Hello,

We build training equipment for rehabilitation centres, each item to order for one centre. We'd like a design for a wheelchair motion simulator platform and expect to sell about three a year. The user stays in their own chair, drives through a virtual town and feels its slopes and bumps. The platform also reports how each drive wheel turns.

It must carry 250 kg, a powered chair with its user. We need 6° of pitch and 3° of roll each way, at 15°/s and 8°/s, and wheel speeds up to 10 km/h. Drive wheels are 350 to 600 mm in diameter and 450 to 620 mm apart, centre to centre. Manual chairs, up to 150 kg with the user, must also feel a 6° slope at the wheels. For powered chairs, measuring is enough. Our four tie-down straps lock into ISO 7166 track, 25.4 mm pitch.

The platform works indoors and is moved between rooms by four people, none lifting more than 25 kg. It may cover 1.3 m by 1.3 m of floor, not counting loose equipment beside it. When it is down, the edge where the chair boards may be at most 125 mm high, because of our ramp. An attendant must be able to step anywhere on the deck, say 1,000 N on one heel.

Power is one 230 V, 16 A socket. Our own cabinet holds the computer, the emergency stop and any drives for the wheels. It connects by an eight-core lead with RJ45 plugs and has two stop channels. After a stop or a power cut the deck must come down by itself, slowly.

Parts and bought items should stay under €9,000 for each platform, without the cabinet. We are a small machine workshop with two fitters. We can't pay for moulds or dies, and we have no room for large welding jigs.

Regards

**Design reasoning**

**A low deck that still has to tilt**

The boarding height and the tilt pull against each other. On a deck 1,000 mm long, 6° of pitch drops one edge by 500·sin 6° = 52 mm. A fixed pivot under the middle would need that clearance at all times. With a frame 80 mm deep and a 3 mm deck the surface would stand at 135 mm, over the 125 allowed, and a pivot gives no bumps. So the whole deck must rise before it tilts and sink for boarding.

That means jacks, and they can't go underneath. Even run in, a screw, its bearing and a foot take about 130 mm without the motor. I stand four jacks upright outside the deck's left and right sides, 572 mm apart lengthwise and 1,080 mm across. Over the gussets the platform is 1,160 mm wide.

Full pitch needs 2·286·tan 6° = 60 mm of stroke and full roll 2·540·tan 3° = 57 mm. I choose 76.2 mm. That covers either one, but not both together.

**What each jack carries**

A powered chair puts about 35% of its weight on each drive wheel, so the 250 kg acts 147 mm behind the middle. The rear pair then takes (286 + 147)/572 = 76% of it, or 928 N for each jack. The platform's own weight, about 78 kg without the drive boxes, adds 191 N, which makes about 1,120 N. At full pitch the load moves rearward, and with friction in the guide I estimate 1,500 N, still to be tested.

A 12 x 4 ball screw at 90% efficiency needs 1,120·0.004/(2π·0.9) = 0.79 N m. A NEMA 23 servo gives 1.2 N m rated and 2.7 peak, so the jack is good for 1,700 N and 3,820 N. At 1,500 rpm it moves 100 mm/s. A plain trapezoidal screw at 40% would ask 1.78 N m, more than the motor's rating, and it would hold the deck up after a power cut. The ball screw runs back. The drives short the motor windings, and the deck sinks on to four hard pads, which land 1 mm before the jacks bottom.

A 3200 double-row bearing keeps the thrust off the motor: 0.66·3,820 = 2.5 kN against 4.3 kN static. The piston runs in an acetal liner 62 mm long. Its skirt rises round the bearing carrier, so the full liner still guides it at full stroke.

The jacks are fixed to the deck and tilt with it. Their feet spread from 572 to 572/cos 6° = 575 mm, so each stands on a ball in a loose acetal cup that can slide.

**Frame**

The frame is 40 x 40 aluminium profile in two layers. Pad, two profiles and sheet add up to 18 + 80 + 3 = 101 mm when the deck is down, and 113 mm over the strap track at the boarding edge. The two layers also give the jack gussets screw rows 40 mm apart, which take the moment of jacks standing 40 mm outside the frame.

Welded 40 x 40 x 3 steel tube is the alternative. About 12 m of it weighs 41 kg against 23 kg for the profile. That would bring the whole platform from 83 to 101 kg, over the limit of 100, and it needs a jig. Sawn profile with bought connectors suits two fitters and the price.

**A deck for heels and wheels**

The deck is 3 mm S355 sheet in two halves, joined by piano hinges on the centre seam. Most pieces are flat and the same for both halves, turned over, so they need only laser cutting and powder coating. Bearers lie under the wheels' usual track and leave gaps of up to 112 mm beside it. There a heel on a single 69 mm strip would bring 2 mm sheet to 1,000·112/(3√3·46) = 469 MPa, well over its yield of 355. Sheet of 3 mm divides that by 2.25, to 208 MPa, for about 7 kg more.

The seam needs a support of its own. Without support the sheet would stick out 72 mm from the inner beam. A heel 60 mm out on a 69 mm strip gives 1,000·60/103.5 = 580 MPa. A 20 x 40 flat bar under the seam cuts the free span to 68 mm. The moment is then at most 1,000·68/(3√3) = 13,090 N mm, and the stress 126 MPa against a yield of 355.

**Reading and loading the wheels**

Each drive wheel sits between two 50 mm rollers whose tops lie within 1 mm of the deck's. The rear one is driven and has a grip sleeve, 52 mm over all. The front one drops into any of seven notches 20 mm apart, to suit the wheel's diameter. The notches are cut in flanges folded down from the rear panel, so the sheet carries the rollers without separate bearing blocks.

A 150 kg chair on a 6° slope pulls with 154 N, or 77 N at each wheel. At the sleeve's 26 mm radius that is 2.0 N m. A 400 W servo gives 1.27 N m, so a direct drive falls short. A toothed belt from 16 to 32 teeth gives 2.5 N m rated and 7.4 peak. A 48-tooth pulley would give more, but it would stand about 14 mm out of the deck. At 10 km/h the roller turns at 1,020 rpm, and 1,500 is available.

The motor lies under the rear strip of the deck, parallel to the roller. Its bracket is a sawn length of T-section with slots for the belt tension. A printed PA12 guard covers belt and nip, since six a year can't pay for a mould.

**Power, stop and cables**

A jack at peak force and full speed takes 3,820·0.1/0.9 = 424 W at the motor's shaft, and about 12 A at 48 V from its supply. One 48 V, 1,200 W supply should feed two, with 24 of its 25 A, so there are two identical drive boxes of folded aluminium on the floor. The 12 A is an estimate and has to be measured. Each stop channel has a force-guided relay in both boxes, and these remove the drives' torque.

Jack cables loop loosely to the boxes so the deck can move. The roller motors' cables are clipped along the inner beams to sockets at the front, which part when the platform is carried.

**Putting it together**

The frame is squared first, then come the panels and the rollers. Each belt is hung on its roller before that drops in. The roller motor comes up from below, and its flangeless pulley slides into the belt. Each jack is built on the bench and bolted on as a unit. For service, the idlers lift straight out, the driven rollers once guard and motor are off, and the box lids come off without disturbing a wire.

**Check against the request**

- 250 kg: met at the jacks at rest, 1,120 N of 1,700, or about 1,200 for a chair on 350 mm wheels, which sits 39 mm further back. Full pitch is to be tested. Met too for a wheel that boards off its track: the sheet is screwed down at only one side of the 112 mm span, and a strip may reach 858·112/(3√3·103.5) = 179 MPa against a yield of 355.
- Pitch 6° and roll 3°: each met alone, missed together. Both at once take 60 + 57 = 117 mm of stroke and taller jacks: do you need them together? At full pitch the raised jacks have only 1.6 mm left to their buffers.
- Rates: met, 100 mm/s gives 20°/s in pitch and 10.6°/s in roll.
- 10 km/h: met, 14.7 km/h at the motors' limit. Each roller motor's encoder reports how its wheel turns.
- Wheel spacing: met, the sleeves reach from 150 to 365 mm each side of the middle.
- Wheels of 350 to 600 mm: the notches suit them, with the rollers' axes 65 to 185 mm apart. Driving off is to be tested. I estimate 6 N m at each roller for a 150 kg manual chair, and up to 5.1 for a 250 kg powered one, with the trays under the front castors unscrewed, against 7.4 at peak.
- 6° slope for manual chairs: met, 2.0 of 2.5 N m.
- Straps: met, ISO 7166 track of 25.4 mm pitch front and rear.
- Four people, 25 kg each: estimated at 83 kg, or 21 kg each, to be weighed. That includes the drive boxes, which stay wired to the jacks and have to be carried along.
- Floor space: met, 1,000 x 1,160 mm.
- Boarding edge: met, 113 mm.
- Heel anywhere: missed, because of the roller bays. The sheet holds in its spans: in the 112 mm span a single strip may reach 1,000·112/(3√3·103.5) = 208 MPa. Beside the seam, the 45 mm strip in front of the rollers reaches 13,090/67.5 = 194 MPa if nothing shares the load. Behind each bay the belt's 36 mm window leaves a 12 mm edge under the plastic guard. That corner is still to be calculated, and stiffened if it fails. The open roller bays are no place to step at all. They need lift-off covers that bear 1,000 N without touching the turning rollers, also beside a wheel, their thickness still to be worked out.
- One socket: to be tested. The boxes take 2,400 W and the roller motors 800 W, which leaves 480 W of 3,680 for all losses and the computer. If they need more, the drives' current limits must come down.
- Cabinet lead and two stop channels: met, the second box has the RJ45 socket for the eight cores, and each channel its own relay in both boxes.
- Coming down by itself: to be tested for speed, and with the deck empty, when only 191 N runs each screw back. Nothing holds the deck up, so feet must stay clear of its edge. A folding skirt must keep shoes out all round, within the 70 mm free at each side and, together with the bay covers, the 17 kg still left to carry. The rollers have no lock either, and without power the attendant has to draw the chair off, with up to 500 N by my estimate. A hand winch rated for 1,000 N does that pull. It isn't in the model yet; it is to come loose with the platform and hook into the strap track.
- €9,000: not costed; the parts list has to be priced before release. Stock profile, flat laser-cut panels, bought connectors and the absence of moulds serve it.

The model below still has open bays and a bare edge. It can't be released until both are put right; only the stroke waits for your answer.

design.py (build123d, millimetres) builds the pieces and their assembly, and ends with product, the parts list, where each made piece names the folder of its shop programs. Its other words: bodies: what moves as one, the first standing still; joins: how the copies of a body hold; joints: a tree, each at 0 in the pose drawn; stops: copies that meet at the end of a range; couples: gears, screws, belts and cables; cables: drawn only; order: each copy with the way it comes from, and how far; show: about six seconds of the product at work; beside: lies by the product; carries: the load of its use; yearly: how many are made in a year; spec: the ratings, loads, sizes and flows of such a product; drives: what moves each axis; tools: tool points with their payload. Part 1 of 4:

FILE: design.py
import math

from build123d import *

# Wheelchair motion simulator platform. x points forward and y to the rider's left; the deck stands 10 above its rest on the pads.
# The deck shakes: every thread that has no lock nut is set with threadlocker, or has a nylon patch if it is undone in use.

SIDES = (-1, 1)  # right, left

# Frame: 40 x 40 aluminium profile with 8 mm slots, in two layers
DECK, DECK_Z, SHEET = 1000, 111, 3
PROFILE, PROFILE_R = 40, 4
GROOVE, LIP, GROOVE_W, GROOVE_DEEP, GROOVE_FLOOR = 8.1, 4.5, 20, 12.2, 12
CORE, VOID, VOID_AT = 6.8, 6.4, 15  # core bore and corner voids
CAP = 4
PEG_PRESS = 0.08
FRAME_TOP = DECK_Z - SHEET
UPPER_Z, LOWER_Z, FRAME_BOTTOM = FRAME_TOP - PROFILE / 2, FRAME_TOP - 1.5 * PROFILE, FRAME_TOP - 2 * PROFILE
SIDE_Y, INNER_Y = (DECK - PROFILE) / 2, 98
END_X = DECK / 2 - CAP - PROFILE / 2
BAY_CROSS_X = -97
BEARER_Y = (250, 330)  # under the wheels' track; ahead of the bays the sheet spans 112 at most beside them, and 68 beside the seam
REAR_TIE_X, FRONT_TIE_X = -END_X, 456
LONG_BEAM = DECK - 2 * CAP
LOWER_BEAM = FRONT_TIE_X - REAR_TIE_X - PROFILE
CROSS_MEMBER = SIDE_Y - INNER_Y - PROFILE
BEARER = END_X - BAY_CROSS_X - PROFILE
SEAM_BEARER_W, SEAM_BEARER_END, SEAM_BEARER_SEAT, SEAM_BEARER_BORE = 20, 14, 10, 12  # flat bar 20 x 40 from tie to tie, under the inner edges of both halves
SEAM_BEARER_X, SEAM_BEARER = (REAR_TIE_X + FRONT_TIE_X) / 2, FRONT_TIE_X - REAR_TIE_X + 2 * SEAM_BEARER_END
KNUCKLE_GROOVE, KNUCKLE_GROOVE_DEEP, HINGE_ROOM = 10, 3.5, 1  # the hinges' room in it
CONNECTOR, CONNECTOR_W, CONNECTOR_T = 36, 28, 5
CORNER_HOLE, CORNER_BORE, CORNER_DEEP, CORNER_TAP = 8.4, 17, 12.5, 27  # an M8 through each tie into the lower beam's core takes the jacks' twist
LIP_BEARER_Y, LIP_BEARER_L, LIP_BEARER_REACH, LIP_BEARER_T, LIP_BEARER_PITCH = 259, 206, 60, 6, 80  # angle 80 x 60 x 6 under the deck behind each bay
HANDLE_X, HANDLE_SPAN, HANDLE_H, HANDLE_LEG, HANDLE_W, HANDLE_SEAT = 429.5, 117, 54, 16, 18, 5
PAD_X, PAD_D, PAD_H, PAD_SEAT = 380, 38, 18, 5  # hard rest pads; they land 1 before the jacks bottom, and carry the deck for boarding
CLEAR = {3: 3.4, 4: 4.5, 5: 5.5, 6: 6.6, 8: 9}  # clearance holes

# Deck: two halves of steel strips on a piano hinge
SEAM, SEAM_GAP = 6, 1  # half the gap between the halves; gap between strips
STRIP_X = (-127, -81, -11, 59, 129)  # the seams
STRIP_W = STRIP_X[3] - STRIP_X[2]
BAY_REAR, BAY_FRONT, BAY_IN, BAY_OUT = -392, -117, 124, 446
BAY_FLANGE, BAY_RELIEF, EDGE_STRIP_IN, EDGE_STRIP_OUT = 46, 4, 112, 456
NOTCH_X, NOTCH_PITCH, NOTCHES, NOTCH_W, NOTCH_IN = -281, 20, 7, 8.3, 5
WINDOW_X, WINDOW_Y, WINDOW = -422, 432, 36
PANEL_SLOTS = [(-401, INNER_Y, 28, 0), (-181, 55, 42, 90)]  # middle, length, angle
PANEL_SLOT_W, SPARE_HOLE = 7, 5
KNOBS = [(-420, SIDE_Y), (-335, INNER_Y)]
REAR_PANEL_SCREW, REAR_SPARE = (-390, SIDE_Y), (-446, INNER_Y)
EDGE_SCREW_X, WIDE_SCREW_X, WIDE_SPARE_X = -94, -71, -60
FRONT_SCREWS = [(182, SIDE_Y), (219, SIDE_Y), (343, SIDE_Y), (378, SIDE_Y), (343, INNER_Y), (378, INNER_Y)]
HINGE_LEAF, HINGE_T, HINGE_KNUCKLE, HINGE_HOLE_Y, HINGE_PITCH = 30, 2, 8, 22, 60
REAR_HINGE, FRONT_HINGE = (-448, 72), (284, 448)
REAR_HINGE_HOLES = [-426 + k * HINGE_PITCH for k in range(5)]
WIDE_HINGE_HOLE, STRIP_MIDDLE = -66, STRIP_X[2] + STRIP_W / 2
FRONT_HINGE_HOLES = [298 + k * HINGE_PITCH for k in range(3)]
RAIL_W, RAIL_H, RAIL_TOP, RAIL_EDGE = 46, 12, 18, 2
RAIL_MOUTH, RAIL_CAVITY, RAIL_FLOOR, RAIL_LIP, RAIL_PITCH, SCALLOP = 10, 21, 4.5, 8.5, 25.4, 20  # airline track, ISO 7166 pattern
FRONT_RAIL, REAR_RAIL = DECK, 764
REAR_RAIL_SCREWS = [side * k * RAIL_PITCH for side in SIDES for k in (6, 12)]
FRONT_RAIL_SCREWS = REAR_RAIL_SCREWS + [side * 17 * RAIL_PITCH for side in SIDES]
SINK_D = 13.5  # for ISO 10642 M6
PLATE_X, PLATE_Y, PLATE_W, PLATE_L, PLATE_T = 179, 150, 192, 290, 12
PLATE_LIP, PLATE_LIP_H, PLATE_RAMP, PLATE_RAMP_END = 12, 25, 40, 14
PLATE_RING, PLATE_RING_Y, PLATE_SEAT, PLATE_BORE = 52, 44, 7, 12
PLATE_POCKET_X, PLATE_POCKET_DEEP, CLINCH_HOLE = PLATE_X - STRIP_MIDDLE - STRIP_W, 4.5, 8.7  # the plates unscrew from above, out of clinch nuts; a pocket clears the strip's screw beneath
PLATE_SCREWS = [(PLATE_X + spot.position.X, PLATE_RING_Y + spot.position.Y) for spot in PolarLocations(PLATE_RING / 2, 6, start_angle=90)]

# Rollers; lengths run outward from the middle of the deck
ROLLER_X, ROLLER_Z, IDLER_X = -346, 85, NOTCH_X + 4 * NOTCH_PITCH
ROLLER_D, ROLLER_SPAN, IDLER_SPAN = 50, (130, 402), (128, 441)
SLEEVE_D, SLEEVE_SPAN = 52, (150, 365)
ROLLER_WALL, ROLLER_SEAT, SEAT_DEEP = 2, 47, 15
PLUG_L, PLUG_BORE, PLUG_PLAY = 14, 28, 0.05  # bonded with retaining compound, since a press would close the bearing's seat
NOSE_D, NOSE_BORE, NOSE_COLLAR = 25, 17, 38
ROLLER_BEARING, SEAT_PRESS, JOURNAL_PRESS = (15, 35, 11), 0.02, 0.01  # 6202 C3 in N7 on k6
SPINDLE_D, SPINDLE_END, SPINDLE_FLATS, JOURNAL = 18, 14, 8, 12
SPINDLE_SPAN, FLAT_L = (BAY_IN - 4.5, BAY_OUT + 4.5), 4.8
TIE_BAR_X, TIE_BAR_Z, TIE_BAR_T, TIE_BAR_H, TIE_BAR_HOLES, TIE_BAR_TAP = -300, 46, 8, 20, 10, 13  # under the idler's first notch, and 25 from the driven roller
TIE_TAB_W, TIE_TAB_Z = 24, 32
BELT_PITCH, BELT_TEETH, BELT_W, MOTOR_TEETH, ROLLER_TEETH = 5, 52, 15, 16, 32  # HTD 5M
BELT_BACK, BELT_LAND, BELT_TOOTH = 1.17, 0.57, [(0.58, 1.94), (1.07, 1.61), (1.44, 0.97), (1.8, 0)]
PULLEY_Y, PULLEY_HUB, PULLEY_FLANGE, PULLEY_FACE = 407, 10, 1.5, 17
MOTOR_HUB_D, ROLLER_HUB_D, SLIT, CLAMP_SEAT = 32, 44, 1, 4  # clamp hubs
PULLEY_L = PULLEY_HUB + 2 * PULLEY_FLANGE + PULLEY_FACE
GUARD_SPAN, GUARD_R, GUARD_WALL, GUARD_LOW, GUARD_SOLE, GUARD_LAP, GUARD_EDGE = (403, BAY_OUT - 0.5), 29, 2.5, 48, 3, 4, 10
GUARD_SCREWS = [(ROLLER_X + side * 14, SIDE_Y) for side in SIDES]
NIP_Y, NIP_TOP, NIP_FOOT, NIP_ROOT = (272, 388), 104, 10, (378, 416)  # the guard's bar fills the nip between roller and motor
MOTOR_Y, MOTOR_Z = 403, FRAME_TOP - PROFILE
MOTOR_W, MOTOR_L, MOTOR_FLANGE, MOTOR_PILOT, MOTOR_PCD, MOTOR_SHAFT = 60, 125, 8, 50, 70, 14  # 60 mm servo flange
TEE, TEE_T, TEE_R, MOTOR_BRACKET_H = 80, 6, 1, 68  # the motor's bracket is a length of T-section 80 x 80 x 6
MOTOR_BRACKET_ROWS, MOTOR_BRACKET_TOE = (-25, 13), 20.5  # from the motor's face: a row of screws on each side of the web, and the foot cut back to clear the frame's connectors
BELT_SLACKEN, BELT_TIGHTEN, NUT_PLATE_T = 3, 2, 5  # the motor's travel in its slots; a tapped plate slides with it
PLATE = 3  # thickness and bend radius of the brackets
SOCKET_PLATE_W, SOCKET_PLATE_H, SOCKET_Y, SOCKET_SCREW_Y, SOCKET_HOLE = 130, 76, 25, 40, 20.5
STUD_Y, STUD_Z = 52, 78  # an earth stud beside each socket
SOCKET_SHELL, SOCKET_SHELL_D = 48, 19
CLIP_X, CLIP_DROP, CLIP_OUT, CLIP_TAB, ROLLER_CABLE = (-200, 300), 14, 7, 2, 9


def belt_run(centres):
    """Pitch radii of the two pulleys and the slant of the belt's runs."""
    small, large = (n * BELT_PITCH / (2 * math.pi) for n in (MOTOR_TEETH, ROLLER_TEETH))
    return small, large, math.asin((small - large) / centres)


def belt_centres():
    centres = ROLLER_D
    for _ in range(20):
        small, large, slant = belt_run(centres)
        centres = (BELT_PITCH * BELT_TEETH - small * (math.pi + 2 * slant) - large * (math.pi - 2 * slant)) / (2 * math.cos(slant))
    return centres


BELT_CENTRES = belt_centres()
MOTOR_X = ROLLER_X - math.sqrt(BELT_CENTRES**2 - (ROLLER_Z - MOTOR_Z) ** 2)
MOTOR_BRACKET_BACK = REAR_TIE_X + PROFILE / 2 - MOTOR_X

# Jacks; heights are above the floor
JACK_X, JACK_Y = 286, DECK / 2 + 40
STROKE, RAISED = 76.2, 11
LEAD = 4
PITCH_ANGLE, ROLL_ANGLE = 6, 3
JACK_W, JACK_CORNER, BARREL_D = 58, 79, 53.3
BARREL_Z, SQUARE_Z, CASING_TOP = 11.5, 88, 172
MOUTH_D, MOUTH_Z, LEDGE_D, LINER_Z, LINER_D, LINER_PRESS, HEAD_BORE = 45, 16.5, 41, 19, 45, 0.08, 45.5
CARRIER_D, CARRIER_PLAY, CARRIER_FLANGE_Z, CARRIER_STEM, CARRIER_Z = 48, 0.06, 165, 34.4, 124.5
CARRIER_BORE, CARRIER_NECK, CARRIER_NECK_L, KEY_HOLE = 29, 26, 2, 6
JACK_BEARING, BEARING_Z = (10, 30, 14), 128  # 3200, double-row angular contact: it takes the thrust both ways
CLIP_GROOVE, CLIP_SLOT, CLIP_T = 31.4, 1.3, 1.2  # DIN 472
BUFFER_T, BUFFER_D, BUFFER_BORE = 2, 44.6, 40.2  # one ends the stroke each way
PISTON_D, PISTON_PLAY, PISTON_Z = 40, 0.2, 24.5  # the liner's press takes up 0.08 of the play
PISTON_HEAD, PISTON_HEAD_T, SKIRT_BORE = 44.8, 4, 35  # the skirt rises round the carrier, so the whole liner guides at full stroke
PISTON_TOP = CARRIER_FLANGE_Z - BUFFER_T - RAISED
HEAD_Z = PISTON_TOP - PISTON_HEAD_T
LINER_TOP = HEAD_Z - BUFFER_T + RAISED - STROKE
NUT_D, NUT_L, NUT_THREAD, NUT_NOSE, NUT_PLAY, NUT_TOP = 26, 18, 20, 10, 0.2, CARRIER_Z - 1 - RAISED  # M20 x 1 nose
NUT_SEAT = NUT_TOP - NUT_L
KEY_Z, KEY_D, KEY_THREAD, KEY_SEAT, KEY_SPOT = 37.5, 5.5, 8, 26, 12
SHOE_W, SHOE_L, SHOE_T, SHOE_R, SHOE_PLAY, KEY_FLOOR = 10, 12, 5, 2.5, 0.2, 15.9  # the shoe sits in the liner and stops the piston turning; it never meets its groove's end
KEY_SHANK, KEY_GROOVE_TOP = KEY_SEAT - KEY_FLOOR - SHOE_T - 2 * SHOE_PLAY, KEY_Z + SHOE_L / 2 + STROKE + 1 - RAISED
SCREW_D, SCREW_TIP, SCREW_COLLAR, SCREW_COLLAR_T = 12, 19, 15, 2.5  # the whole nut stays on the screw at full stroke
JACK_PILOT, JACK_PILOT_H, SHAFT_D, SHAFT_L = 38.1, 1.6, 8, 20.6  # NEMA 23
HUB_D, HUB_L, JAW_L, JAW_GAP, JAW_BORE, HUB_Z = 25, 7, 11.5, 0.5, 12, 144
BALL_D, BALL_Z, BALL_PLAY, BALL_CUT, NECK_D, FOOT_SHOULDER, FOOT_SPIGOT, FOOT_SPIGOT_L, FOOT_PRESS = 24, 14.5, 0.1, 3, 18, 22.5, 20, 12, 0.04  # the shoulder carries the thrust, and the press only keeps the foot in
FOOT_BORE, FOOT_BORE_Z = 13, 7
CUP_D, CUP_T, CUP_BOSS, CUP_H, CUP_DRAIN = 43, 4, 33, 18.5, 8
RING_D, RING_PLAY, RING_BARB, RING_GROOVE = 28, 0.06, 0.35, 2
CUP_SLOTS, CUP_SLOT_W, FINGER_ROOT = 3, 5, 7  # slots across the boss part it into fingers, which stand free of the socket
JACK_MOTOR_TOP, JACK_MOTOR_FLANGE, JACK_MOTOR_FLAT, JACK_MOTOR_HOLES, JACK_TOP = 257, 6, 28, 47.14, 270  # NEMA 23 hole pattern
STATOR_SPAN, STATOR_D, AIR_GAP_D, ENCODER_Z, ENCODER_D, ENCODER_H = (180, 232), 52, 30, 236, 30, 14
GLAND_Z, GLAND_PAD, GLAND_THREAD, GLAND_AF, GLAND_H, JACK_CABLE = 243, 4, 20, 22, 22, 10.5
MOUNT_Z, MOUNT_SPAN, MOUNT_TAP, MOTOR_TAP = 120, 44, 13, 13
BRACKET_TOP, BRACKET_LIP, BRACKET_LIP_Z, BRACKET_PLAY, BRACKET_FOOT_W, BRACKET_ROWS, BRACKET_PITCH = 163, 15, 36, 0.3, 62, (-2, -1, 0, 1), 22
GUSSET, GUSSET_W, GUSSET_T, GUSSET_TIP, GUSSET_WALL, GUSSET_X = 80, 40, 5, 8, 3, 55

# Drive boxes; x runs from the gland end
BOX_L, BOX_W, BOX_H, BOX_T, BOX_Z, BOX_SPLIT, BOX_GAP = 245, 160, 72, 1.5, 3, 79, 0.2
BOX_PLACES = [(582, -355, 50), (352, 670, 0)]  # x, y and angle on the floor
PAN_SIDE, BOX_PILOT, BOX_LIP, LIP_SCREW_Z, LIP_SCREW_Y = 67, 2.3, 14, 62.5, 52
END_COVER_SCREWS, MAIN_COVER_SCREWS = [(15, 33), (49, 39), (49, 62)], [(x, z) for x in (92, 232) for z in (22, 56)]  # x, z
FOOT_SCREWS = [(x, 12) for x in (112, 162, 212)]
LID_SCREWS = [(x, side * 26) for x in (88, 238) for side in SIDES] + [(x, y) for x in (113, 163) for y in (0, 46)]
INSULATOR_SPAN, INSULATOR_W, INSULATOR_T = (70, 242), 144, 1  # it lines the lid over the mains wires, and backs the seam
BOX_FOOT, BOX_FOOT_H, BOX_FOOT_HOLE, BOX_FOOT_HOLES = 22, 17, 5, (-70, 0, 41, 70)
BOX_GLAND_Y, BOX_GLAND_Z, SCREEN_STUD_Y, SCREEN_STUD_Z = 52, 31, (-69, 35), 13
INLET_Y, INLET_Z, INLET_W, INLET_H, PORT_Y, PORT_Z, PORT_W, PORT_H = 44, 48, 47.5, 27.5, -48, 58, 36, 16  # IEC 60320 C14; RJ45
EARTH_Y, EARTH_Z = 62, (26, 13)  # one stud for the inlet's earth alone, and one for the supply's
INLET_PINS, INLET_SWITCH, INLET_DEEP, INLET_TAB, PORT_DEEP, PORT_JACK, MAINS_PLUG_L, SIGNAL_PLUG_L, END_PLUG_L = 13.5, -14, 24, 8, 20, 8.5, 48, 26, 12
INLET_TABS = dict(live=(INLET_PINS + 2, 7), neutral=(INLET_PINS + 2, -7), earth=(INLET_PINS - 2, 0))
SWITCH_TABS = {(way, core): (INLET_SWITCH + u, v) for way, u in (("in", 3.5), ("out", -3.5)) for core, v in (("live", 4), ("neutral", -4))}
VENT_L, VENT_W, VENT_PITCH, VENTS, VENT_Z = 32, 4, 7, 11, 27  # the supply's fans blow straight out through these
INTAKE_X, INTAKE_Z = (26, 35, 62, 71, *range(104, 222, 9)), 44  # air comes in through the far side, past drives and board
SUPPLY_X, SUPPLY_Y, SUPPLY_L, SUPPLY_W, SUPPLY_H, SUPPLY_HOLES = 157, -27, 170, 85, 42, (120, 50)
SUPPLY_STEP, SUPPLY_TERMINAL_H, SUPPLY_PITCH = 17, 17, 14
DRIVE_X, DRIVE_Y, DRIVE_L, DRIVE_W, DRIVE_H, DRIVE_HOLES = 45, 36, 66, 40, 20, 56
DRIVE_PLUG_W, DRIVE_PLUG_H, DRIVE_POWER_Y, DRIVE_SIGNAL_Y = 24, 8, 28, 12
BOARD_X, BOARD_Y, BOARD_L, BOARD_W, BOARD_T, BOARD_HOLES, STANDOFF = 140, 44, 112, 50, 1.6, (104, 42), 8
FEED_X, OUTLET_X, OUTLET_Y = (-38, -30.8), -51, (4, 9)  # minus and plus of the board's XT60 and XT30 sockets
HEADER_X, FEED_H, OUTLET_H, HEADER_H = dict(drives=35, cabinet=42.5, onward=50), 10, 10, 7
JUNCTION_AT, JUNCTION, JUNCTION_H, GROMMET_X, GROMMET_Z, GROMMET_H, GROMMET_STEPS = (1078, 255), 82, 45, 15, 18, 8, (26, 19, 12)
WALL_PLUG_AT, WALL_PLUG_L, CABINET_PLUG_AT = (1275, 150), 62, (1090, 560)
MAINS_CABLE, SIGNAL_CABLE = 8, 5
WIRE, THIN_WIRE, FEED_WIRE, DRIVE_WIRE, BUS_LEAD, CONTACT_GRIP = 2.4, 1.6, 3.6, 3, 3, 0.04  # 1.5, 0.75, 4 and 2.5 mm2

# The wheelchair that the platform carries, and its tie-downs
CHAIR_Y, CHAIR_FRAME, CHAIR_ARM, CHAIR_LEG, CHAIR_TRACK, CASTOR_TRACK, CHAIR_TUBE = RAIL_PITCH, 225, 251, 230, 288, 268, 22
WHEEL_R, TYRE, CASTOR_R, CASTOR_X, CASTOR_TRAIL, CASTOR_SWIVEL = 300, 16, 100, 176, 32, 20
_rear, _front, _base = WHEEL_R + SLEEVE_D / 2, WHEEL_R + ROLLER_D / 2, IDLER_X - ROLLER_X
WHEEL_X = ROLLER_X + (_rear**2 - _front**2 + _base**2) / (2 * _base)
WHEEL_Z = ROLLER_Z + math.sqrt(_rear**2 - (WHEEL_X - ROLLER_X) ** 2)
CASTOR_Z = DECK_Z + PLATE_T + CASTOR_R
UPPER_RAIL_ENDS = ((-274, 511), (164, 549))
FITTING_L, ANCHOR_Z, ANCHOR_R, FRONT_ANCHOR_Y, REAR_ANCHOR_Y = 2.5 * RAIL_PITCH, 38, 22, 16.5 * RAIL_PITCH, 7.5 * RAIL_PITCH
STRAP_W, STRAP_T, FRONT_LOOP_X, REAR_LOOP_X, LOOP_W, REEL_AT, SPOOL_R, COIL_R, TONGUE_AT = 46, 2, 122, -200, 40, 118, 10, 21, 24

UP, DOWN = (Align.CENTER, Align.CENTER, Align.MIN), (Align.CENTER, Align.CENTER, Align.MAX)
X, Y, Z = Vector(1, 0, 0), Vector(0, 1, 0), Vector(0, 0, 1)


def at(origin, z=Z, x=None):
    """A place with its origin, its z axis and its x axis."""
    return Plane(Vector(origin), x_dir=x, z_dir=z).location


def turned(*outline):
    """Revolves an outline of (radius, z) about z."""
    with BuildPart(mode=Mode.PRIVATE) as body:
        with BuildSketch(Plane.XZ):
            Polygon(*outline, align=None)
        revolve(axis=Axis.Z)
    return body.part


def flange(origin, outward, fold, length, height, t):
    """A right-angled bend of radius t and its leg. origin: middle of the bend's start, on the outer face."""
    with BuildPart(mode=Mode.PRIVATE) as leg:
        with BuildSketch(Plane.YZ):
            with BuildLine():
                RadiusArc((0, 0), (2 * t, 2 * t), -2 * t)
                Polyline((2 * t, 2 * t), (2 * t, height), (t, height), (t, 2 * t))
                RadiusArc((t, 2 * t), (0, t), t)
                Line((0, t), (0, 0))
            make_face()
        extrude(amount=length / 2, both=True)
    return at(origin, fold, outward.cross(fold)) * leg.part


def rod(start, end, d):
    """A round bar between two points."""
    way = Vector(end) - Vector(start)
    return Solid.make_cylinder(d / 2, way.length, Plane(Vector(start), z_dir=way))


def bent_rod(points, d, radius):
    """A round bar along (x, y, z) points, bent with one radius."""
    with BuildPart(mode=Mode.PRIVATE) as bar:
        with BuildLine() as path:
            FilletPolyline(*points, radius=radius)
        with BuildSketch(Plane(Vector(points[0]), z_dir=Vector(points[1]) - Vector(points[0]))):
            Circle(d / 2)
        sweep(path=path.wire())
    return bar.part


# ---- Standard parts

HEADS = {"ISO4762": {3: (5.5, 3, 2.5), 4: (7, 4, 3), 5: (8.5, 5, 4), 6: (10, 6, 5), 8: (13, 8, 6)},
         "ISO7380": {3: (5.7, 1.65, 2), 4: (7.6, 2.2, 2.5), 6: (10.5, 3.3, 4), 8: (14, 4.4, 5)}}  # head, height, key
LOCK_NUTS = {3: (5.5, 2.4, 4), 4: (7, 3.2, 5)}  # ISO 10511: across flats, height of the hexagon, height in all
NUT_M8 = (13, 6.8)  # ISO 4032
WASHERS, TOOTH_WASHER, TAG_T = {6: (6.4, 12, 1.6), 8: (8.4, 16, 1.6)}, (4.3, 8, 0.5), 0.8  # ISO 7089, DIN 6798 A 4.3
SLOT_NUT_L, SLOT_NUT_W, SLOT_NUT_B, SLOT_NUT_EDGE, SLOT_NUT_NECK, SLOT_NUT_RIB, SLOT_NUT_END, SLOT_NUT_BALL, SLOT_NUT_OUT = 22, 13.5, 6.4, 4, 7.8, 1.2, 8, 3.5, 1.3


def make_cap_screw(d, length):
    head, high, key = HEADS["ISO4762"][d]
    with BuildPart() as screw:
        add(turned((0, -length), (d / 2 - 0.5, -length), (d / 2, 0.5 - length), (d / 2, 0), (head / 2, 0), (head / 2, 0.9 * high), (head / 2 - 0.1 * high, high), (0, high)))
        with BuildSketch(Plane.XY.offset(high)):
            RegularPolygon(key / 2, 6, major_radius=False)
        extrude(amount=-0.55 * high, mode=Mode.SUBTRACT)
    return screw.part


def make_button_screw(d, length):
    head, high, key = HEADS["ISO7380"][d]
    with BuildPart() as screw:
        with BuildSketch(Plane.XZ):
            with BuildLine():
                Polyline((0.62 * key, high), (0, high), (0, -length), (0.4 * d, -length), (d / 2, 0.1 * d - length), (d / 2, 0), (head / 2, 0), (head / 2, 0.15 * high))
                RadiusArc((head / 2, 0.15 * high), (0.62 * key, high), -0.6 * head)
            make_face()
        revolve(axis=Axis.Z)
        with BuildSketch(Plane.XY.offset(high)):
            RegularPolygon(key / 2, 6, major_radius=False)
        extrude(amount=-0.65 * high, mode=Mode.SUBTRACT)
    return screw.part


def make_countersunk_screw(length):
    with BuildPart() as screw:
        add(turned((0, -length), (2.4, -length), (3, 0.6 - length), (3, -3.72), (6.72, 0), (0, 0)))
        with BuildSketch():
            RegularPolygon(2, 6, major_radius=False)
        extrude(amount=-2.6, mode=Mode.SUBTRACT)
    return screw.part


def make_tapping_screw():
    with BuildPart() as screw:
        add(turned((0, -9.5), (0.3, -9.5), (1.45, -7.2), (1.45, 0), (2.75, 0), (2.75, 1.4), (1.8, 2.4), (0, 2.4)))
        with Locations((0, 0, 2.4)):
            Box(2.8, 0.7, 2.4, mode=Mode.SUBTRACT)
            Box(0.7, 2.8, 2.4, mode=Mode.SUBTRACT)
    return screw.part


def clamp_seat(bore, outside, length):
    """Where a clamp hub's screw seats; the slit runs along x."""
    return at(((bore + outside) / 4, CLAMP_SEAT, length / 2), Y)


def clamp_cuts(bore, outside, length, d):
    """The slit of a clamp hub, and the hole of the screw across it."""
    with BuildPart(mode=Mode.PRIVATE) as cuts:
        Box(outside, SLIT, length, align=(Align.MIN, Align.CENTER, Align.MIN))
        with Locations(clamp_seat(bore, outside, length)):
            Cylinder(HEADS["ISO4762"][d][0] / 2 + 0.25, outside, align=UP)
            Cylinder(CLEAR[d] / 2, CLAMP_SEAT, align=DOWN)
            Cylinder(d / 2, outside, align=DOWN)
    return cuts.part


def make_hex_nut(d, across, high):
    with BuildPart() as nut:
        with BuildSketch():
            RegularPolygon(across / 2, 6, major_radius=False)
        extrude(amount=high)
        add(turned((d / 2, 0), (0.49 * across, 0), (0.6 * across, 0.06 * across), (0.6 * across, high - 0.06 * across), (0.49 * across, high), (d / 2, high)), mode=Mode.INTERSECT)
    return nut.part


def make_lock_nut(d):
    across, hexagon, high = LOCK_NUTS[d]
    with BuildPart() as nut:
        add(make_hex_nut(d, across, hexagon))
        add(turned((d / 2, hexagon), (0.47 * across, hexagon), (0.47 * across, high - 0.07 * across), (0.4 * across, high), (d / 2, high)))
    return nut.part


def make_clinch_nut():
    with BuildPart() as nut:
        add(turned((3, -0.9), (CLINCH_HOLE / 2, -0.9), (CLINCH_HOLE / 2, 0), (5.5, 0), (5.5, 4), (3, 4)))
    return nut.part


def make_washer(bore, outside, t, teeth=0):
    with BuildPart() as washer:
        with BuildSketch():
            Circle(outside / 2)
            Circle(bore / 2, mode=Mode.SUBTRACT)
            if teeth:
                with PolarLocations(outside / 2, teeth):
                    Rectangle((outside - bore) / 2, t / 2, mode=Mode.SUBTRACT)
        extrude(amount=t)
    return washer.part


def make_slot_nut(d):
    low = SLOT_NUT_W / 2 - (SLOT_NUT_B - SLOT_NUT_EDGE)
    half = [(low, -SLOT_NUT_B), (SLOT_NUT_W / 2, -SLOT_NUT_EDGE), (SLOT_NUT_W / 2, 0), (SLOT_NUT_NECK / 2, 0), (SLOT_NUT_NECK / 2, SLOT_NUT_RIB)]
    with BuildPart() as nut:
        with BuildSketch(Plane.YZ.offset(-SLOT_NUT_END)):
            Polygon(*half, *[(-y, z) for y, z in half[::-1]], align=None)
        extrude(amount=SLOT_NUT_L)
        with Locations((SLOT_NUT_L - SLOT_NUT_END - SLOT_NUT_BALL / 2 - 0.6, 0, SLOT_NUT_BALL / 2 - SLOT_NUT_B - SLOT_NUT_OUT)):
            Sphere(SLOT_NUT_BALL / 2)  # the sprung ball
        Cylinder(d / 2, 4 * SLOT_NUT_B, mode=Mode.SUBTRACT)
    return nut.part


def make_inner_ring(bore, outside, width):
    with BuildPart() as ring:
        Cylinder(bore / 2 + 3.2, width, align=UP)
        Cylinder(bore / 2, width, align=UP, mode=Mode.SUBTRACT)
    return ring.part


def make_outer_ring(bore, outside, width):
    inner, seal = bore / 2 + 3.25, outside / 2 - 2.5
    with BuildPart() as ring:
        add(turned((inner, 0.3), (seal, 0.3), (seal, 0), (outside / 2, 0), (outside / 2, width), (seal, width), (seal, width - 0.3), (inner, width - 0.3)))
    return ring.part


def make_shaft_circlip():
    with BuildPart() as ring:
        with BuildSketch():
            with Locations((0, 0.36)):
                Circle(6.24)
            with Locations((-2.7, -5.3), (2.7, -5.3)):
                RectangleRounded(3, 4.6, 0.8)
            Circle(4.8, mode=Mode.SUBTRACT)
            Rectangle(2.4, 12, align=(Align.CENTER, Align.MAX), mode=Mode.SUBTRACT)
            with Locations((-2.7, -6), (2.7, -6)):
                Circle(0.75, mode=Mode.SUBTRACT)
        extrude(amount=1)
    return ring.part


def make_bore_circlip():
    with BuildPart() as ring:
        with BuildSketch():
            Circle(CLIP_GROOVE / 2)
            with Locations((0, -0.6)):
                Circle(CLIP_GROOVE / 2 - 2.4, mode=Mode.SUBTRACT)
            with Locations((-4.75, -12.1), (4.75, -12.1)):
                Circle(2.4)
                Circle(1, mode=Mode.SUBTRACT)
            Rectangle(5.5, CLIP_GROOVE, align=(Align.CENTER, Align.MAX), mode=Mode.SUBTRACT)
        extrude(amount=CLIP_T)
    return ring.part


def make_gland():
    with BuildPart() as gland:
        add(turned((0, -7), (GLAND_THREAD / 2 - 0.7, -7), (GLAND_THREAD / 2, -6.3), (GLAND_THREAD / 2, 0), (10.5, 0), (10.5, GLAND_H - 4), (9.5, GLAND_H - 1.5), (7, GLAND_H), (0, GLAND_H)))
        for z, high in ((0, 5), (7, 9)):
            with BuildSketch(Plane.XY.offset(z)):
                RegularPolygon(GLAND_AF / 2, 6, major_radius=False)
            extrude(amount=high)
        Cylinder(JACK_CABLE / 2 + 0.3, 3 * GLAND_H, mode=Mode.SUBTRACT)
    return gland.part


def make_star_knob():
    with BuildPart() as knob:
        with BuildSketch(Plane.XY.offset(13)) as star:
            Circle(20)
            with PolarLocations(22.4, 7):
                Circle(6, mode=Mode.SUBTRACT)
            fillet(star.vertices(), 2.4)
        extrude(amount=13)
        with Locations((0, 0, -10)):
            Sphere(36, mode=Mode.INTERSECT)
        Cylinder(7, 13, align=UP)
        add(turned((0, -16), (3.3, -16), (4, -15.3), (4, 0), (0, 0)))
    return knob.part


# ---- Frame


def profile_section():
    """The 40 x 40 profile: four T-slots, a core bore and four corner voids."""
    half = PROFILE / 2
    flank = half - GROOVE_DEEP + (GROOVE_W - GROOVE_FLOOR) / 2
    slot = [(half + 1, GROOVE / 2), (half - LIP, GROOVE / 2), (half - LIP, GROOVE_W / 2), (flank, GROOVE_W / 2), (half - GROOVE_DEEP, GROOVE_FLOOR / 2)]
    with BuildSketch(mode=Mode.PRIVATE) as section:
        RectangleRounded(PROFILE, PROFILE, PROFILE_R)
        with PolarLocations(0, 4):
            Polygon(*slot, *[(u, -v) for u, v in slot[::-1]], align=None, mode=Mode.SUBTRACT)
        with GridLocations(2 * VOID_AT, 2 * VOID_AT, 2, 2):
            RectangleRounded(VOID, VOID, 2, mode=Mode.SUBTRACT)
        Circle(CORE / 2, mode=Mode.SUBTRACT)
    return section.sketch


def beam(length):
    with BuildPart() as part:
        extrude(Plane.YZ * profile_section(), amount=length / 2, both=True)
    return part.part


def make_long_beam():
    return beam(LONG_BEAM)


def make_tie_beam():
    with BuildPart() as tie:
        add(beam(LONG_BEAM))
        with Locations(*[at((side * SIDE_Y, PROFILE / 2, 0), Y) for side in SIDES]):
            CounterBoreHole(CORNER_HOLE / 2, CORNER_BORE / 2, CORNER_DEEP)
    return tie.part


def make_lower_beam():
    with BuildPart() as lower:
        add(beam(LOWER_BEAM))
        with Locations(*[at((end * LOWER_BEAM / 2, 0, 0), end * X) for end in SIDES]):
            Cylinder(4, CORNER_TAP, align=DOWN, mode=Mode.SUBTRACT)
    return lower.part


LIP_BEARER_HOLES = [(k * LIP_BEARER_PITCH, down) for k in (-1, 0, 1) for down in (PROFILE / 2, 1.5 * PROFILE)]


def make_lip_bearer():
    """Its corner lies on the x axis; y runs down the beams, and z forward under the deck."""
    with BuildPart() as angle:
        with BuildSketch(Plane.YZ):
            Rectangle(2 * PROFILE, LIP_BEARER_T, align=Align.MIN)
            Rectangle(LIP_BEARER_T, LIP_BEARER_REACH, align=Align.MIN)
        extrude(amount=LIP_BEARER_L / 2, both=True)
        with Locations(*LIP_BEARER_HOLES):
            Cylinder(CLEAR[6] / 2, LIP_BEARER_T, align=UP, mode=Mode.SUBTRACT)
    return angle.part


def make_cross_member():
    return beam(CROSS_MEMBER)


def make_deck_bearer():
    return beam(BEARER)


SEAM_BEARER_HOLES = [x - SEAM_BEARER_X for x in (REAR_TIE_X, FRONT_TIE_X)]
HINGE_LANES = [(0, KNUCKLE_GROOVE_DEEP), (KNUCKLE_GROOVE / 2 - SEAM_BEARER_W / 2 - 2, HINGE_T)]  # y and depth: the knuckle's groove, and the step that carries the lower leaf


def make_seam_bearer():
    """Its top lies on z = 0."""
    with BuildPart() as bar:
        Box(SEAM_BEARER, SEAM_BEARER_W, PROFILE, align=DOWN)
        for rear, front in (REAR_HINGE, FRONT_HINGE):
            for y, deep in HINGE_LANES:
                with BuildSketch():
                    with Locations(((rear + front) / 2 - SEAM_BEARER_X, y)):
                        SlotCenterToCenter(front - rear + 2 * HINGE_ROOM, KNUCKLE_GROOVE)
                extrude(amount=-deep, mode=Mode.SUBTRACT)
        with Locations(*[(x, 0, 0) for x in SEAM_BEARER_HOLES]):
            CounterBoreHole(CLEAR[6] / 2, SEAM_BEARER_BORE / 2, PROFILE - SEAM_BEARER_SEAT)
    return bar.part


def make_end_cap():
    with BuildPart() as cap:
        with BuildSketch():
            RectangleRounded(PROFILE, PROFILE, PROFILE_R)
        extrude(amount=CAP)
        chamfer(cap.faces().sort_by(Axis.Z)[-1].edges(), 1)
        Cylinder((CORE + PEG_PRESS) / 2, 10, align=DOWN)
    return cap.part


def make_connector():
    """Cast angle for profile corners; its legs lie along x and y."""
    with BuildPart() as angle:
        with BuildSketch():
            Polygon((0, 0), (CONNECTOR, 0), (CONNECTOR, CONNECTOR_T), (CONNECTOR_T, CONNECTOR), (0, CONNECTOR), align=None)
        extrude(amount=CONNECTOR_W / 2, both=True)
        with Locations((CONNECTOR_T, CONNECTOR_T, 0)):
            Box(CONNECTOR, CONNECTOR, CONNECTOR_W - 6, align=(Align.MIN, Align.MIN, Align.CENTER), mode=Mode.SUBTRACT)
        with Locations(at((PROFILE / 2, 0, 0), Y), at((0, PROFILE / 2, 0), X)):
            Cylinder(CLEAR[6] / 2, CONNECTOR_T, align=UP, mode=Mode.SUBTRACT)
    return angle.part


def make_handle():
    reach = HANDLE_H - HANDLE_LEG / 2
    with BuildPart() as handle:
        with BuildLine() as path:
            FilletPolyline((-HANDLE_SPAN / 2, 0, 0), (-HANDLE_SPAN / 2, 0, reach), (HANDLE_SPAN / 2, 0, reach), (HANDLE_SPAN / 2, 0, 0), radius=16)
        with BuildSketch():
            with Locations((-HANDLE_SPAN / 2, 0)):
                RectangleRounded(HANDLE_LEG, HANDLE_W, 5)
        sweep(path=path.wire())
        with Locations(*[(side * HANDLE_SPAN / 2, 0, HANDLE_H) for side in SIDES]):
            CounterBoreHole(CLEAR[6] / 2, 5.5, HANDLE_H - HANDLE_SEAT)
    return handle.part


def make_rest_pad():
    with BuildPart() as pad:
        add(turned((3.2, 0), (PAD_D / 2, 0), (PAD_D / 2 - 3, -PAD_H), (6.5, -PAD_H), (6.5, -PAD_SEAT), (3.2, -PAD_SEAT)))
    return pad.part


# ---- Deck; the panels are drawn for the left half, the flat ones are turned over for the right


def panel_outline(rear, front):
    with BuildSketch(mode=Mode.PRIVATE) as outline:
        with Locations((rear, SEAM)):
            RectangleRounded(front - rear, DECK / 2 - SEAM, 1, align=Align.MIN)
    return outline.sketch


def panel_holes(screws, hinge=(), spare=()):
    """Screw holes, the hinge's holes and spare holes."""
    with BuildSketch(mode=Mode.PRIVATE) as holes:
        for places, d in ((screws, CLEAR[6]), ([(x, HINGE_HOLE_Y) for x in hinge], CLEAR[4]), (spare, SPARE_HOLE)):
            if places:
                with Locations(*places):
                    Circle(d / 2)
    return holes.sketch


def make_left_rear_panel():
    front, bend = STRIP_X[0] - SEAM_GAP / 2, 2 * SHEET
    start = BAY_REAR + BAY_RELIEF
    with BuildSketch() as notch:  # its floor is cut to the spindle's round
        Circle(SPINDLE_END / 2)
        Rectangle(NOTCH_W, SPINDLE_END, mode=Mode.INTERSECT)
        Rectangle(NOTCH_W, BAY_FLANGE, align=(Align.CENTER, Align.MIN))
    with BuildPart() as panel:
        with BuildSketch():
            add(panel_outline(-DECK / 2, front))
            with Locations((BAY_REAR, BAY_IN - bend)):
                Rectangle(DECK, BAY_OUT - BAY_IN + 2 * bend, align=Align.MIN, mode=Mode.SUBTRACT)
            with Locations((BAY_REAR + BAY_RELIEF / 2, (BAY_IN + BAY_OUT) / 2)):
                SlotOverall(BAY_OUT - BAY_IN + 2 * (bend + BAY_RELIEF), BAY_RELIEF, rotation=90, mode=Mode.SUBTRACT)  # bend reliefs
            with Locations((WINDOW_X, WINDOW_Y)):
                RectangleRounded(WINDOW, WINDOW, 3, mode=Mode.SUBTRACT)  # the belt's tension is tried through it
            for x, y, length, angle in PANEL_SLOTS:
                with Locations((x, y)):
                    RectangleRounded(length, PANEL_SLOT_W, 1, rotation=angle, mode=Mode.SUBTRACT)
            with Locations(*KNOBS):
                Circle(CLEAR[8] / 2, mode=Mode.SUBTRACT)
            add(panel_holes([REAR_PANEL_SCREW, *GUARD_SCREWS] + [(-END_X, y) for y in REAR_RAIL_SCREWS if y > 0], REAR_HINGE_HOLES, [REAR_SPARE]), mode=Mode.SUBTRACT)
        extrude(amount=SHEET)
        for y, way in ((BAY_IN - bend, Y), (BAY_OUT + bend, -Y)):
            add(flange(((start + front) / 2, y, SHEET), way, -Z, front - start, BAY_FLANGE, SHEET))
        for y in (BAY_IN, BAY_OUT + SHEET):
            with BuildSketch(Plane.XZ.offset(-y)):  # the tie bar's tabs
                with Locations((TIE_BAR_X, TIE_TAB_Z - FRAME_TOP)):
                    RectangleRounded(TIE_TAB_W, BAY_FLANGE, 4, align=(Align.CENTER, Align.MIN))
            extrude(amount=SHEET)
        with BuildSketch(Plane.XZ.offset(-(BAY_IN + BAY_OUT) / 2)):
            with Locations(*[(x, ROLLER_Z - FRAME_TOP) for x in [ROLLER_X] + [NOTCH_X + k * NOTCH_PITCH for k in range(NOTCHES)]]):
                add(notch.sketch)
        extrude(amount=(BAY_OUT - BAY_IN) / 2 + NOTCH_IN, both=True, mode=Mode.SUBTRACT)
        with Locations(*[at((TIE_BAR_X, 0, TIE_BAR_Z - FRAME_TOP + side * TIE_BAR_HOLES / 2), Y) for side in SIDES]):
            Cylinder(CLEAR[4] / 2, DECK, align=UP, mode=Mode.SUBTRACT)
    return panel.part


def make_right_rear_panel():
    with BuildPart() as panel:
        add(mirror(make_left_rear_panel(), about=Plane.XZ, mode=Mode.PRIVATE))
    return panel.part


def make_edge_strip():
    with BuildPart() as strip:
        with BuildSketch():
            add(panel_outline(STRIP_X[0] + SEAM_GAP / 2, STRIP_X[1] - SEAM_GAP / 2))
            with Locations((BAY_FRONT, (EDGE_STRIP_IN + EDGE_STRIP_OUT) / 2)):
                RectangleRounded(PROFILE, EDGE_STRIP_OUT - EDGE_STRIP_IN, 1, align=(Align.MAX, Align.CENTER), mode=Mode.SUBTRACT)
            add(panel_holes([(EDGE_SCREW_X, y) for y in (INNER_Y, SIDE_Y)]), mode=Mode.SUBTRACT)
        extrude(amount=SHEET)
    return strip.part


def make_bay_strip():
    with BuildPart() as strip:
        with BuildSketch():
            add(panel_outline(STRIP_X[1] + SEAM_GAP / 2, STRIP_X[2] - SEAM_GAP / 2))
            add(panel_holes([(WIDE_SCREW_X, y) for y in (INNER_Y, SIDE_Y)], [WIDE_HINGE_HOLE], [(WIDE_SPARE_X, y) for y in (INNER_Y, SIDE_Y)]), mode=Mode.SUBTRACT)
        extrude(amount=SHEET)
    return strip.part


def make_deck_strip():
    with BuildPart() as strip:
        with BuildSketch():
            add(panel_outline((SEAM_GAP - STRIP_W) / 2, (STRIP_W - SEAM_GAP) / 2))
            add(panel_holes([(0, y) for y in (INNER_Y, SIDE_Y)], [0]), mode=Mode.SUBTRACT)
        extrude(amount=SHEET)
    return strip.part


def make_front_panel():
    with BuildPart() as panel:
        with BuildSketch():
            add(panel_outline(STRIP_X[4] + SEAM_GAP / 2, DECK / 2))
            add(panel_holes(FRONT_SCREWS + [(END_X, y) for y in FRONT_RAIL_SCREWS if y > 0], FRONT_HINGE_HOLES), mode=Mode.SUBTRACT)
            with Locations(*PLATE_SCREWS):
                Circle(CLINCH_HOLE / 2, mode=Mode.SUBTRACT)
        extrude(amount=SHEET)
    return panel.part


def make_hinge(span, holes):
    """Piano hinge: the left leaf lies on the deck and the right leaf under it."""
    rear, front = span
    with BuildPart() as hinge:
        with BuildSketch(Plane.YZ.offset(rear)):
            with Locations((0, SHEET / 2)):
                Circle(HINGE_KNUCKLE / 2)
            with Locations((HINGE_LEAF / 2, SHEET + HINGE_T / 2), (-HINGE_LEAF / 2, -HINGE_T / 2)):
                Rectangle(HINGE_LEAF, HINGE_T)
        extrude(amount=front - rear)
        with Locations(*[(x, side * HINGE_HOLE_Y, 0) for x in holes for side in SIDES]):
            Cylinder(CLEAR[4] / 2, 2 * HINGE_KNUCKLE, mode=Mode.SUBTRACT)
        with Locations(*[(x, 0, SHEET / 2 + HINGE_KNUCKLE / 2) for x in range(rear + 20, front - 10, 20)]):
            Box(0.6, HINGE_KNUCKLE, 1.6, mode=Mode.SUBTRACT)  # joints of the knuckles
    return hinge.part


def rail_section():
    with BuildSketch(mode=Mode.PRIVATE) as section:
        with BuildLine():
            Polyline((0, RAIL_FLOOR), (RAIL_CAVITY / 2, RAIL_FLOOR), (RAIL_CAVITY / 2, RAIL_LIP), (RAIL_MOUTH / 2, RAIL_LIP), (RAIL_MOUTH / 2, RAIL_H), (RAIL_TOP / 2 + 2, RAIL_H))
            RadiusArc((RAIL_TOP / 2 + 2, RAIL_H), (RAIL_W / 2, RAIL_EDGE), RAIL_W / 2)
            Polyline((RAIL_W / 2, RAIL_EDGE), (RAIL_W / 2, 0), (0, 0), (0, RAIL_FLOOR))
        make_face()
        mirror(about=Plane.YZ)
    return section.sketch


def scallops(length):
    return 2 * int((length / 2 - SCALLOP / 2 - 5) / RAIL_PITCH) + 1


def rail(length, screws):
    with BuildPart() as track:
        extrude(Plane.YZ * rail_section(), amount=length / 2, both=True)
        with Locations((0, 0, RAIL_LIP - 1)):
            with GridLocations(RAIL_PITCH, 0, scallops(length), 1):
                Cylinder(SCALLOP / 2, RAIL_H, align=UP, mode=Mode.SUBTRACT)
        with Locations(*[(x, 0, RAIL_FLOOR) for x in screws]):
            CounterSinkHole(CLEAR[6] / 2, SINK_D / 2, counter_sink_angle=90)
    return track.part


def make_front_rail():
    return rail(FRONT_RAIL, FRONT_RAIL_SCREWS)


def make_rear_rail():
    return rail(REAR_RAIL, REAR_RAIL_SCREWS)


PLATE_POCKETS = [(side * PLATE_POCKET_X, INNER_Y - PLATE_Y) for side in SIDES]  # one for each half of the deck

def make_castor_plate():
    half = PLATE_L / 2
    with BuildPart() as plate:
        with BuildSketch(Plane.YZ):
            Polygon((-half, 0), (half, 0), (half, PLATE_RAMP_END), (half - PLATE_RAMP, PLATE_LIP_H), (PLATE_RAMP - half, PLATE_LIP_H), (-half, PLATE_RAMP_END), align=None)
        extrude(amount=PLATE_W / 2, both=True)
        with Locations((0, 0, PLATE_T)):
            Box(PLATE_W - 2 * PLATE_LIP, 2 * PLATE_L, PLATE_LIP_H, align=UP, mode=Mode.SUBTRACT)
        with Locations(*[(x - PLATE_X, y - PLATE_Y, PLATE_T) for x, y in PLATE_SCREWS]):
            CounterBoreHole(CLEAR[6] / 2, PLATE_BORE / 2, PLATE_T - PLATE_SEAT)
        with Locations(*PLATE_POCKETS):
            Cylinder(PLATE_BORE / 2, PLATE_POCKET_DEEP, align=UP, mode=Mode.SUBTRACT)
    return plate.part


# ---- Rollers and their drive; z runs outward from the middle of the deck


def roller_tube(span):
    (inner, outer), d, wall, seat = span, ROLLER_D, ROLLER_WALL, ROLLER_SEAT
    with BuildPart() as tube:
        add(turned((seat / 2 + 0.3, inner), (d / 2 - 0.7, inner), (d / 2, inner + 0.7), (d / 2, outer - 0.7), (d / 2 - 0.7, outer), (seat / 2 + 0.3, outer), (seat / 2, outer - 0.3),
                   (seat / 2, outer - SEAT_DEEP), (d / 2 - wall, outer - SEAT_DEEP), (d / 2 - wall, inner + SEAT_DEEP), (seat / 2, inner + SEAT_DEEP), (seat / 2, inner + 0.3)))
    return tube.part


def make_roller_tube():
    return roller_tube(ROLLER_SPAN)


def make_idler_tube():
    return roller_tube(IDLER_SPAN)


def plug_seat():
    """Outline of a plug's inner end: its seat in the tube, and the bearing's seat."""
    outside, bearing, deep = (ROLLER_SEAT - PLUG_PLAY) / 2, (ROLLER_BEARING[1] - SEAT_PRESS) / 2, ROLLER_BEARING[2]
    return [(PLUG_BORE / 2, deep), (bearing, deep), (bearing, 0.5), (bearing + 0.5, 0), (outside - 0.3, 0), (outside, 0.6), (outside, PLUG_L)]


def make_roller_plug():
    with BuildPart() as plug:
        add(turned(*plug_seat(), (PLUG_BORE / 2, PLUG_L)))
    return plug.part


NOSE_START = PULLEY_Y - ROLLER_SPAN[1] + SEAT_DEEP
NOSE_END = NOSE_START + PULLEY_L


def make_drive_plug():
    with BuildPart() as plug:
        add(turned(*plug_seat(), (NOSE_COLLAR / 2, PLUG_L), (NOSE_COLLAR / 2, NOSE_START), (NOSE_D / 2, NOSE_START), (NOSE_D / 2, NOSE_END - 0.8), (NOSE_D / 2 - 0.8, NOSE_END),
                   (NOSE_BORE / 2, NOSE_END), (NOSE_BORE / 2, PLUG_L - 1), (PLUG_BORE / 2, PLUG_L - 1)))
    return plug.part


def spindle(span):
    start, end = SPINDLE_SPAN
    inner, outer = span[0] + SEAT_DEEP, span[1] - SEAT_DEEP
    tip, journal = SPINDLE_END / 2, (ROLLER_BEARING[0] + JOURNAL_PRESS) / 2
    with BuildPart() as shaft:
        add(turned((0, start), (tip - 0.5, start), (tip, start + 0.5), (tip, inner - JOURNAL - 1), (journal, inner - JOURNAL), (journal, inner), (SPINDLE_D / 2, inner),
                   (SPINDLE_D / 2, outer), (journal, outer), (journal, outer + JOURNAL), (tip, outer + JOURNAL + 1), (tip, end - 0.5), (tip - 0.5, end), (0, end)))
        with Locations(*[(side * (SPINDLE_FLATS + SPINDLE_D) / 2, 0, z) for side in SIDES for z in SPINDLE_SPAN]):
            Box(SPINDLE_D, SPINDLE_D, 2 * FLAT_L, mode=Mode.SUBTRACT)
    return shaft.part


def make_roller_spindle():
    return spindle(ROLLER_SPAN)


def make_idler_spindle():
    return spindle(IDLER_SPAN)


def make_grip_sleeve():
    with BuildPart() as sleeve:
        add(turned((ROLLER_D / 2, SLEEVE_SPAN[0]), (SLEEVE_D / 2, SLEEVE_SPAN[0]), (SLEEVE_D / 2, SLEEVE_SPAN[1]), (ROLLER_D / 2, SLEEVE_SPAN[1])))
    return sleeve.part


def make_tie_bar():
    length = BAY_OUT - BAY_IN
    with BuildPart() as bar:
        Box(length, TIE_BAR_T, TIE_BAR_H)
        with Locations(*[at((end * length / 2, 0, side * TIE_BAR_HOLES / 2), -end * X) for end in SIDES for side in SIDES]):
            Cylinder(2, TIE_BAR_TAP, align=UP, mode=Mode.SUBTRACT)
    return bar.part


def make_pulley(teeth, hub, bore, flanged):
    """The motor's pulley has no flanges, so it slides end on into the belt."""
    tip = teeth * BELT_PITCH / (2 * math.pi) - BELT_LAND
    with BuildSketch() as groove:
        Polygon((0.3, 1.63), (-2.16, 1.53), (-2.16, -1.53), (0.3, -1.63), align=None)
        fillet(groove.vertices().sort_by(Axis.X)[:2], 1.48)
    with BuildPart() as pulley:
        with BuildSketch(Plane.XY.offset(PULLEY_HUB)):
            Circle(tip)
            with PolarLocations(tip, teeth):
                add(groove.sketch, mode=Mode.SUBTRACT)
        extrude(amount=PULLEY_L - PULLEY_HUB)
        if flanged:
            with Locations((0, 0, PULLEY_HUB), (0, 0, PULLEY_L - PULLEY_FLANGE)):
                Cylinder(tip + 2, PULLEY_FLANGE, align=UP)
        Cylinder(hub / 2, PULLEY_HUB, align=UP)
        Cylinder(bore / 2, PULLEY_L, align=UP, mode=Mode.SUBTRACT)
        add(clamp_cuts(bore, hub, PULLEY_HUB - SLIT, 4), mode=Mode.SUBTRACT)
        with Locations((0, 0, PULLEY_HUB)):
            Box(hub, hub, SLIT, align=(Align.MIN, Align.CENTER, Align.MAX), mode=Mode.SUBTRACT)  # frees the clamp's jaws from the teeth
    return pulley.part


def belt_point(s, h):
    """The point that lies s along the belt, clockwise from the top of the motor's pulley, and h outside its pitch line."""
    small, large, slant = belt_run(BELT_CENTRES)
    run, wrap = BELT_CENTRES * math.cos(slant), large * (math.pi - 2 * slant)
    if s < run:
        return (small + h) * math.sin(slant) + s * math.cos(slant), (small + h) * math.cos(slant) - s * math.sin(slant)
    if s < run + wrap:
        angle = math.pi / 2 - slant - (s - run) / large
        return BELT_CENTRES + (large + h) * math.cos(angle), (large + h) * math.sin(angle)
    s -= run + wrap
    if s < run:
        return BELT_CENTRES + (large + h) * math.sin(slant) - s * math.cos(slant), -(large + h) * math.cos(slant) - s * math.sin(slant)
    angle = slant - math.pi / 2 - (s - run) / small
    return (small + h) * math.cos(angle), (small + h) * math.sin(angle)


def make_belt():
    tooth = [(-u, depth) for u, depth in BELT_TOOTH[::-1]] + BELT_TOOTH
    small, large, slant = belt_run(BELT_CENTRES)
    rear, front = (((r + BELT_BACK) * math.sin(slant) + x, (r + BELT_BACK) * math.cos(slant)) for r, x in ((small, 0), (large, BELT_CENTRES)))
    with BuildPart() as belt:
        with BuildSketch():
            with BuildLine():
                Line(rear, front)
                ThreePointArc(front, (BELT_CENTRES + large + BELT_BACK, 0), (front[0], -front[1]))
                Line((front[0], -front[1]), (rear[0], -rear[1]))
                ThreePointArc((rear[0], -rear[1]), (-small - BELT_BACK, 0), rear)
            make_face()
            Polygon(*[belt_point((k + 0.5) * BELT_PITCH + u, -BELT_LAND - depth) for k in range(BELT_TEETH) for u, depth in tooth][::-1], align=None, mode=Mode.SUBTRACT)
        extrude(amount=BELT_W / 2, both=True)
    return belt.part


def motor_section(width, flat):
    """A square with its corners cut back to the given flats."""
    with BuildSketch(mode=Mode.PRIVATE) as section:
        Rectangle(width, width)
        chamfer(section.vertices(), (width - flat) / 2)
    return section.sketch


def make_roller_motor():
    """Its face lies on z = 0 and its body below."""
    with BuildPart() as case:
        with BuildSketch():
            RectangleRounded(MOTOR_W, MOTOR_W, 4)
        extrude(amount=-MOTOR_FLANGE)
        extrude(motor_section(MOTOR_W, 24), amount=-(MOTOR_L - 28))
        Cylinder(MOTOR_W / 2 - 2, MOTOR_L, align=DOWN)  # encoder cover
        Cylinder(MOTOR_PILOT / 2, PLATE, align=UP)
        with Locations((0, 0, -MOTOR_L)):
            Cylinder(9, 18, align=DOWN)  # plug
        with PolarLocations(MOTOR_PCD / 2, 4, start_angle=45):
            Cylinder(CLEAR[5] / 2, MOTOR_FLANGE, align=DOWN, mode=Mode.SUBTRACT)
        add(turned((0, -118), (16, -118), (16, -104), (4.05, -104), (4.05, -88), (16, -88), (16, -14), (7.55, -14), (7.55, PLATE), (0, PLATE)), mode=Mode.SUBTRACT)
    return case.part


def make_roller_rotor():
    with BuildPart() as rotor:
        add(turned((0, -113), (14, -113), (14, -111), (4, -111), (4, -87.9), (15.5, -87.9), (15.5, -14.1), (7.5, -14.1), (7.5, PULLEY_Y - MOTOR_Y), (MOTOR_SHAFT / 2, PULLEY_Y - MOTOR_Y), (MOTOR_SHAFT / 2, 29.5), (MOTOR_SHAFT / 2 - 0.5, 30), (0, 30)))
    return rotor.part


MOTOR_BRACKET_HOLES = [(side * PROFILE / 2, row) for row in MOTOR_BRACKET_ROWS for side in SIDES]
MOTOR_SLOTS = [(0, 0, MOTOR_PILOT + 0.4)] + [(spot.position.X, spot.position.Y, CLEAR[5]) for spot in PolarLocations(MOTOR_PCD / 2, 4, start_angle=45)]  # x, y, width


def tee_section():
    """The bracket's section: its foot lies along x, and its web runs along y."""
    with BuildSketch(mode=Mode.PRIVATE) as section:
        with Locations((TEE_T / 2, MOTOR_BRACKET_BACK)):
            Rectangle(TEE, TEE_T, align=(Align.CENTER, Align.MIN))
            Rectangle(TEE_T, TEE, align=(Align.CENTER, Align.MIN))
        fillet(section.vertices().group_by(Axis.Y)[1].sort_by(Axis.X)[1:3], TEE_R)
    return section.sketch


def make_motor_bracket():
    """The motor's axis is z, its face seats on z = 0, and the foot lies against the rear beams."""
    with BuildPart() as bracket:
        extrude(Plane.ZX * tee_section(), amount=MOTOR_BRACKET_H / 2, both=True)
        with Locations((MOTOR_BRACKET_BACK, 0, MOTOR_BRACKET_TOE)):
            Box(TEE, TEE, TEE, align=UP, mode=Mode.SUBTRACT)
        with BuildSketch():
            for x, y, width in MOTOR_SLOTS:
                with Locations((x + (BELT_SLACKEN - BELT_TIGHTEN) / 2, y)):
                    SlotCenterToCenter(BELT_SLACKEN + BELT_TIGHTEN, width)
        extrude(amount=TEE_T, mode=Mode.SUBTRACT)
        with Locations(*[at((MOTOR_BRACKET_BACK, y, z), X) for y, z in MOTOR_BRACKET_HOLES]):
            Cylinder(CLEAR[6] / 2, TEE_T, align=UP, mode=Mode.SUBTRACT)
    return bracket.part


def make_nut_plate():
    with BuildPart() as plate:
        with BuildSketch():
            RectangleRounded(MOTOR_W + 2, MOTOR_W + 2, 5)
            Circle(MOTOR_PILOT / 2, mode=Mode.SUBTRACT)
            with PolarLocations(MOTOR_PCD / 2, 4, start_angle=45):
                Circle(2.5, mode=Mode.SUBTRACT)
        extrude(amount=NUT_PLATE_T)
    return plate.part
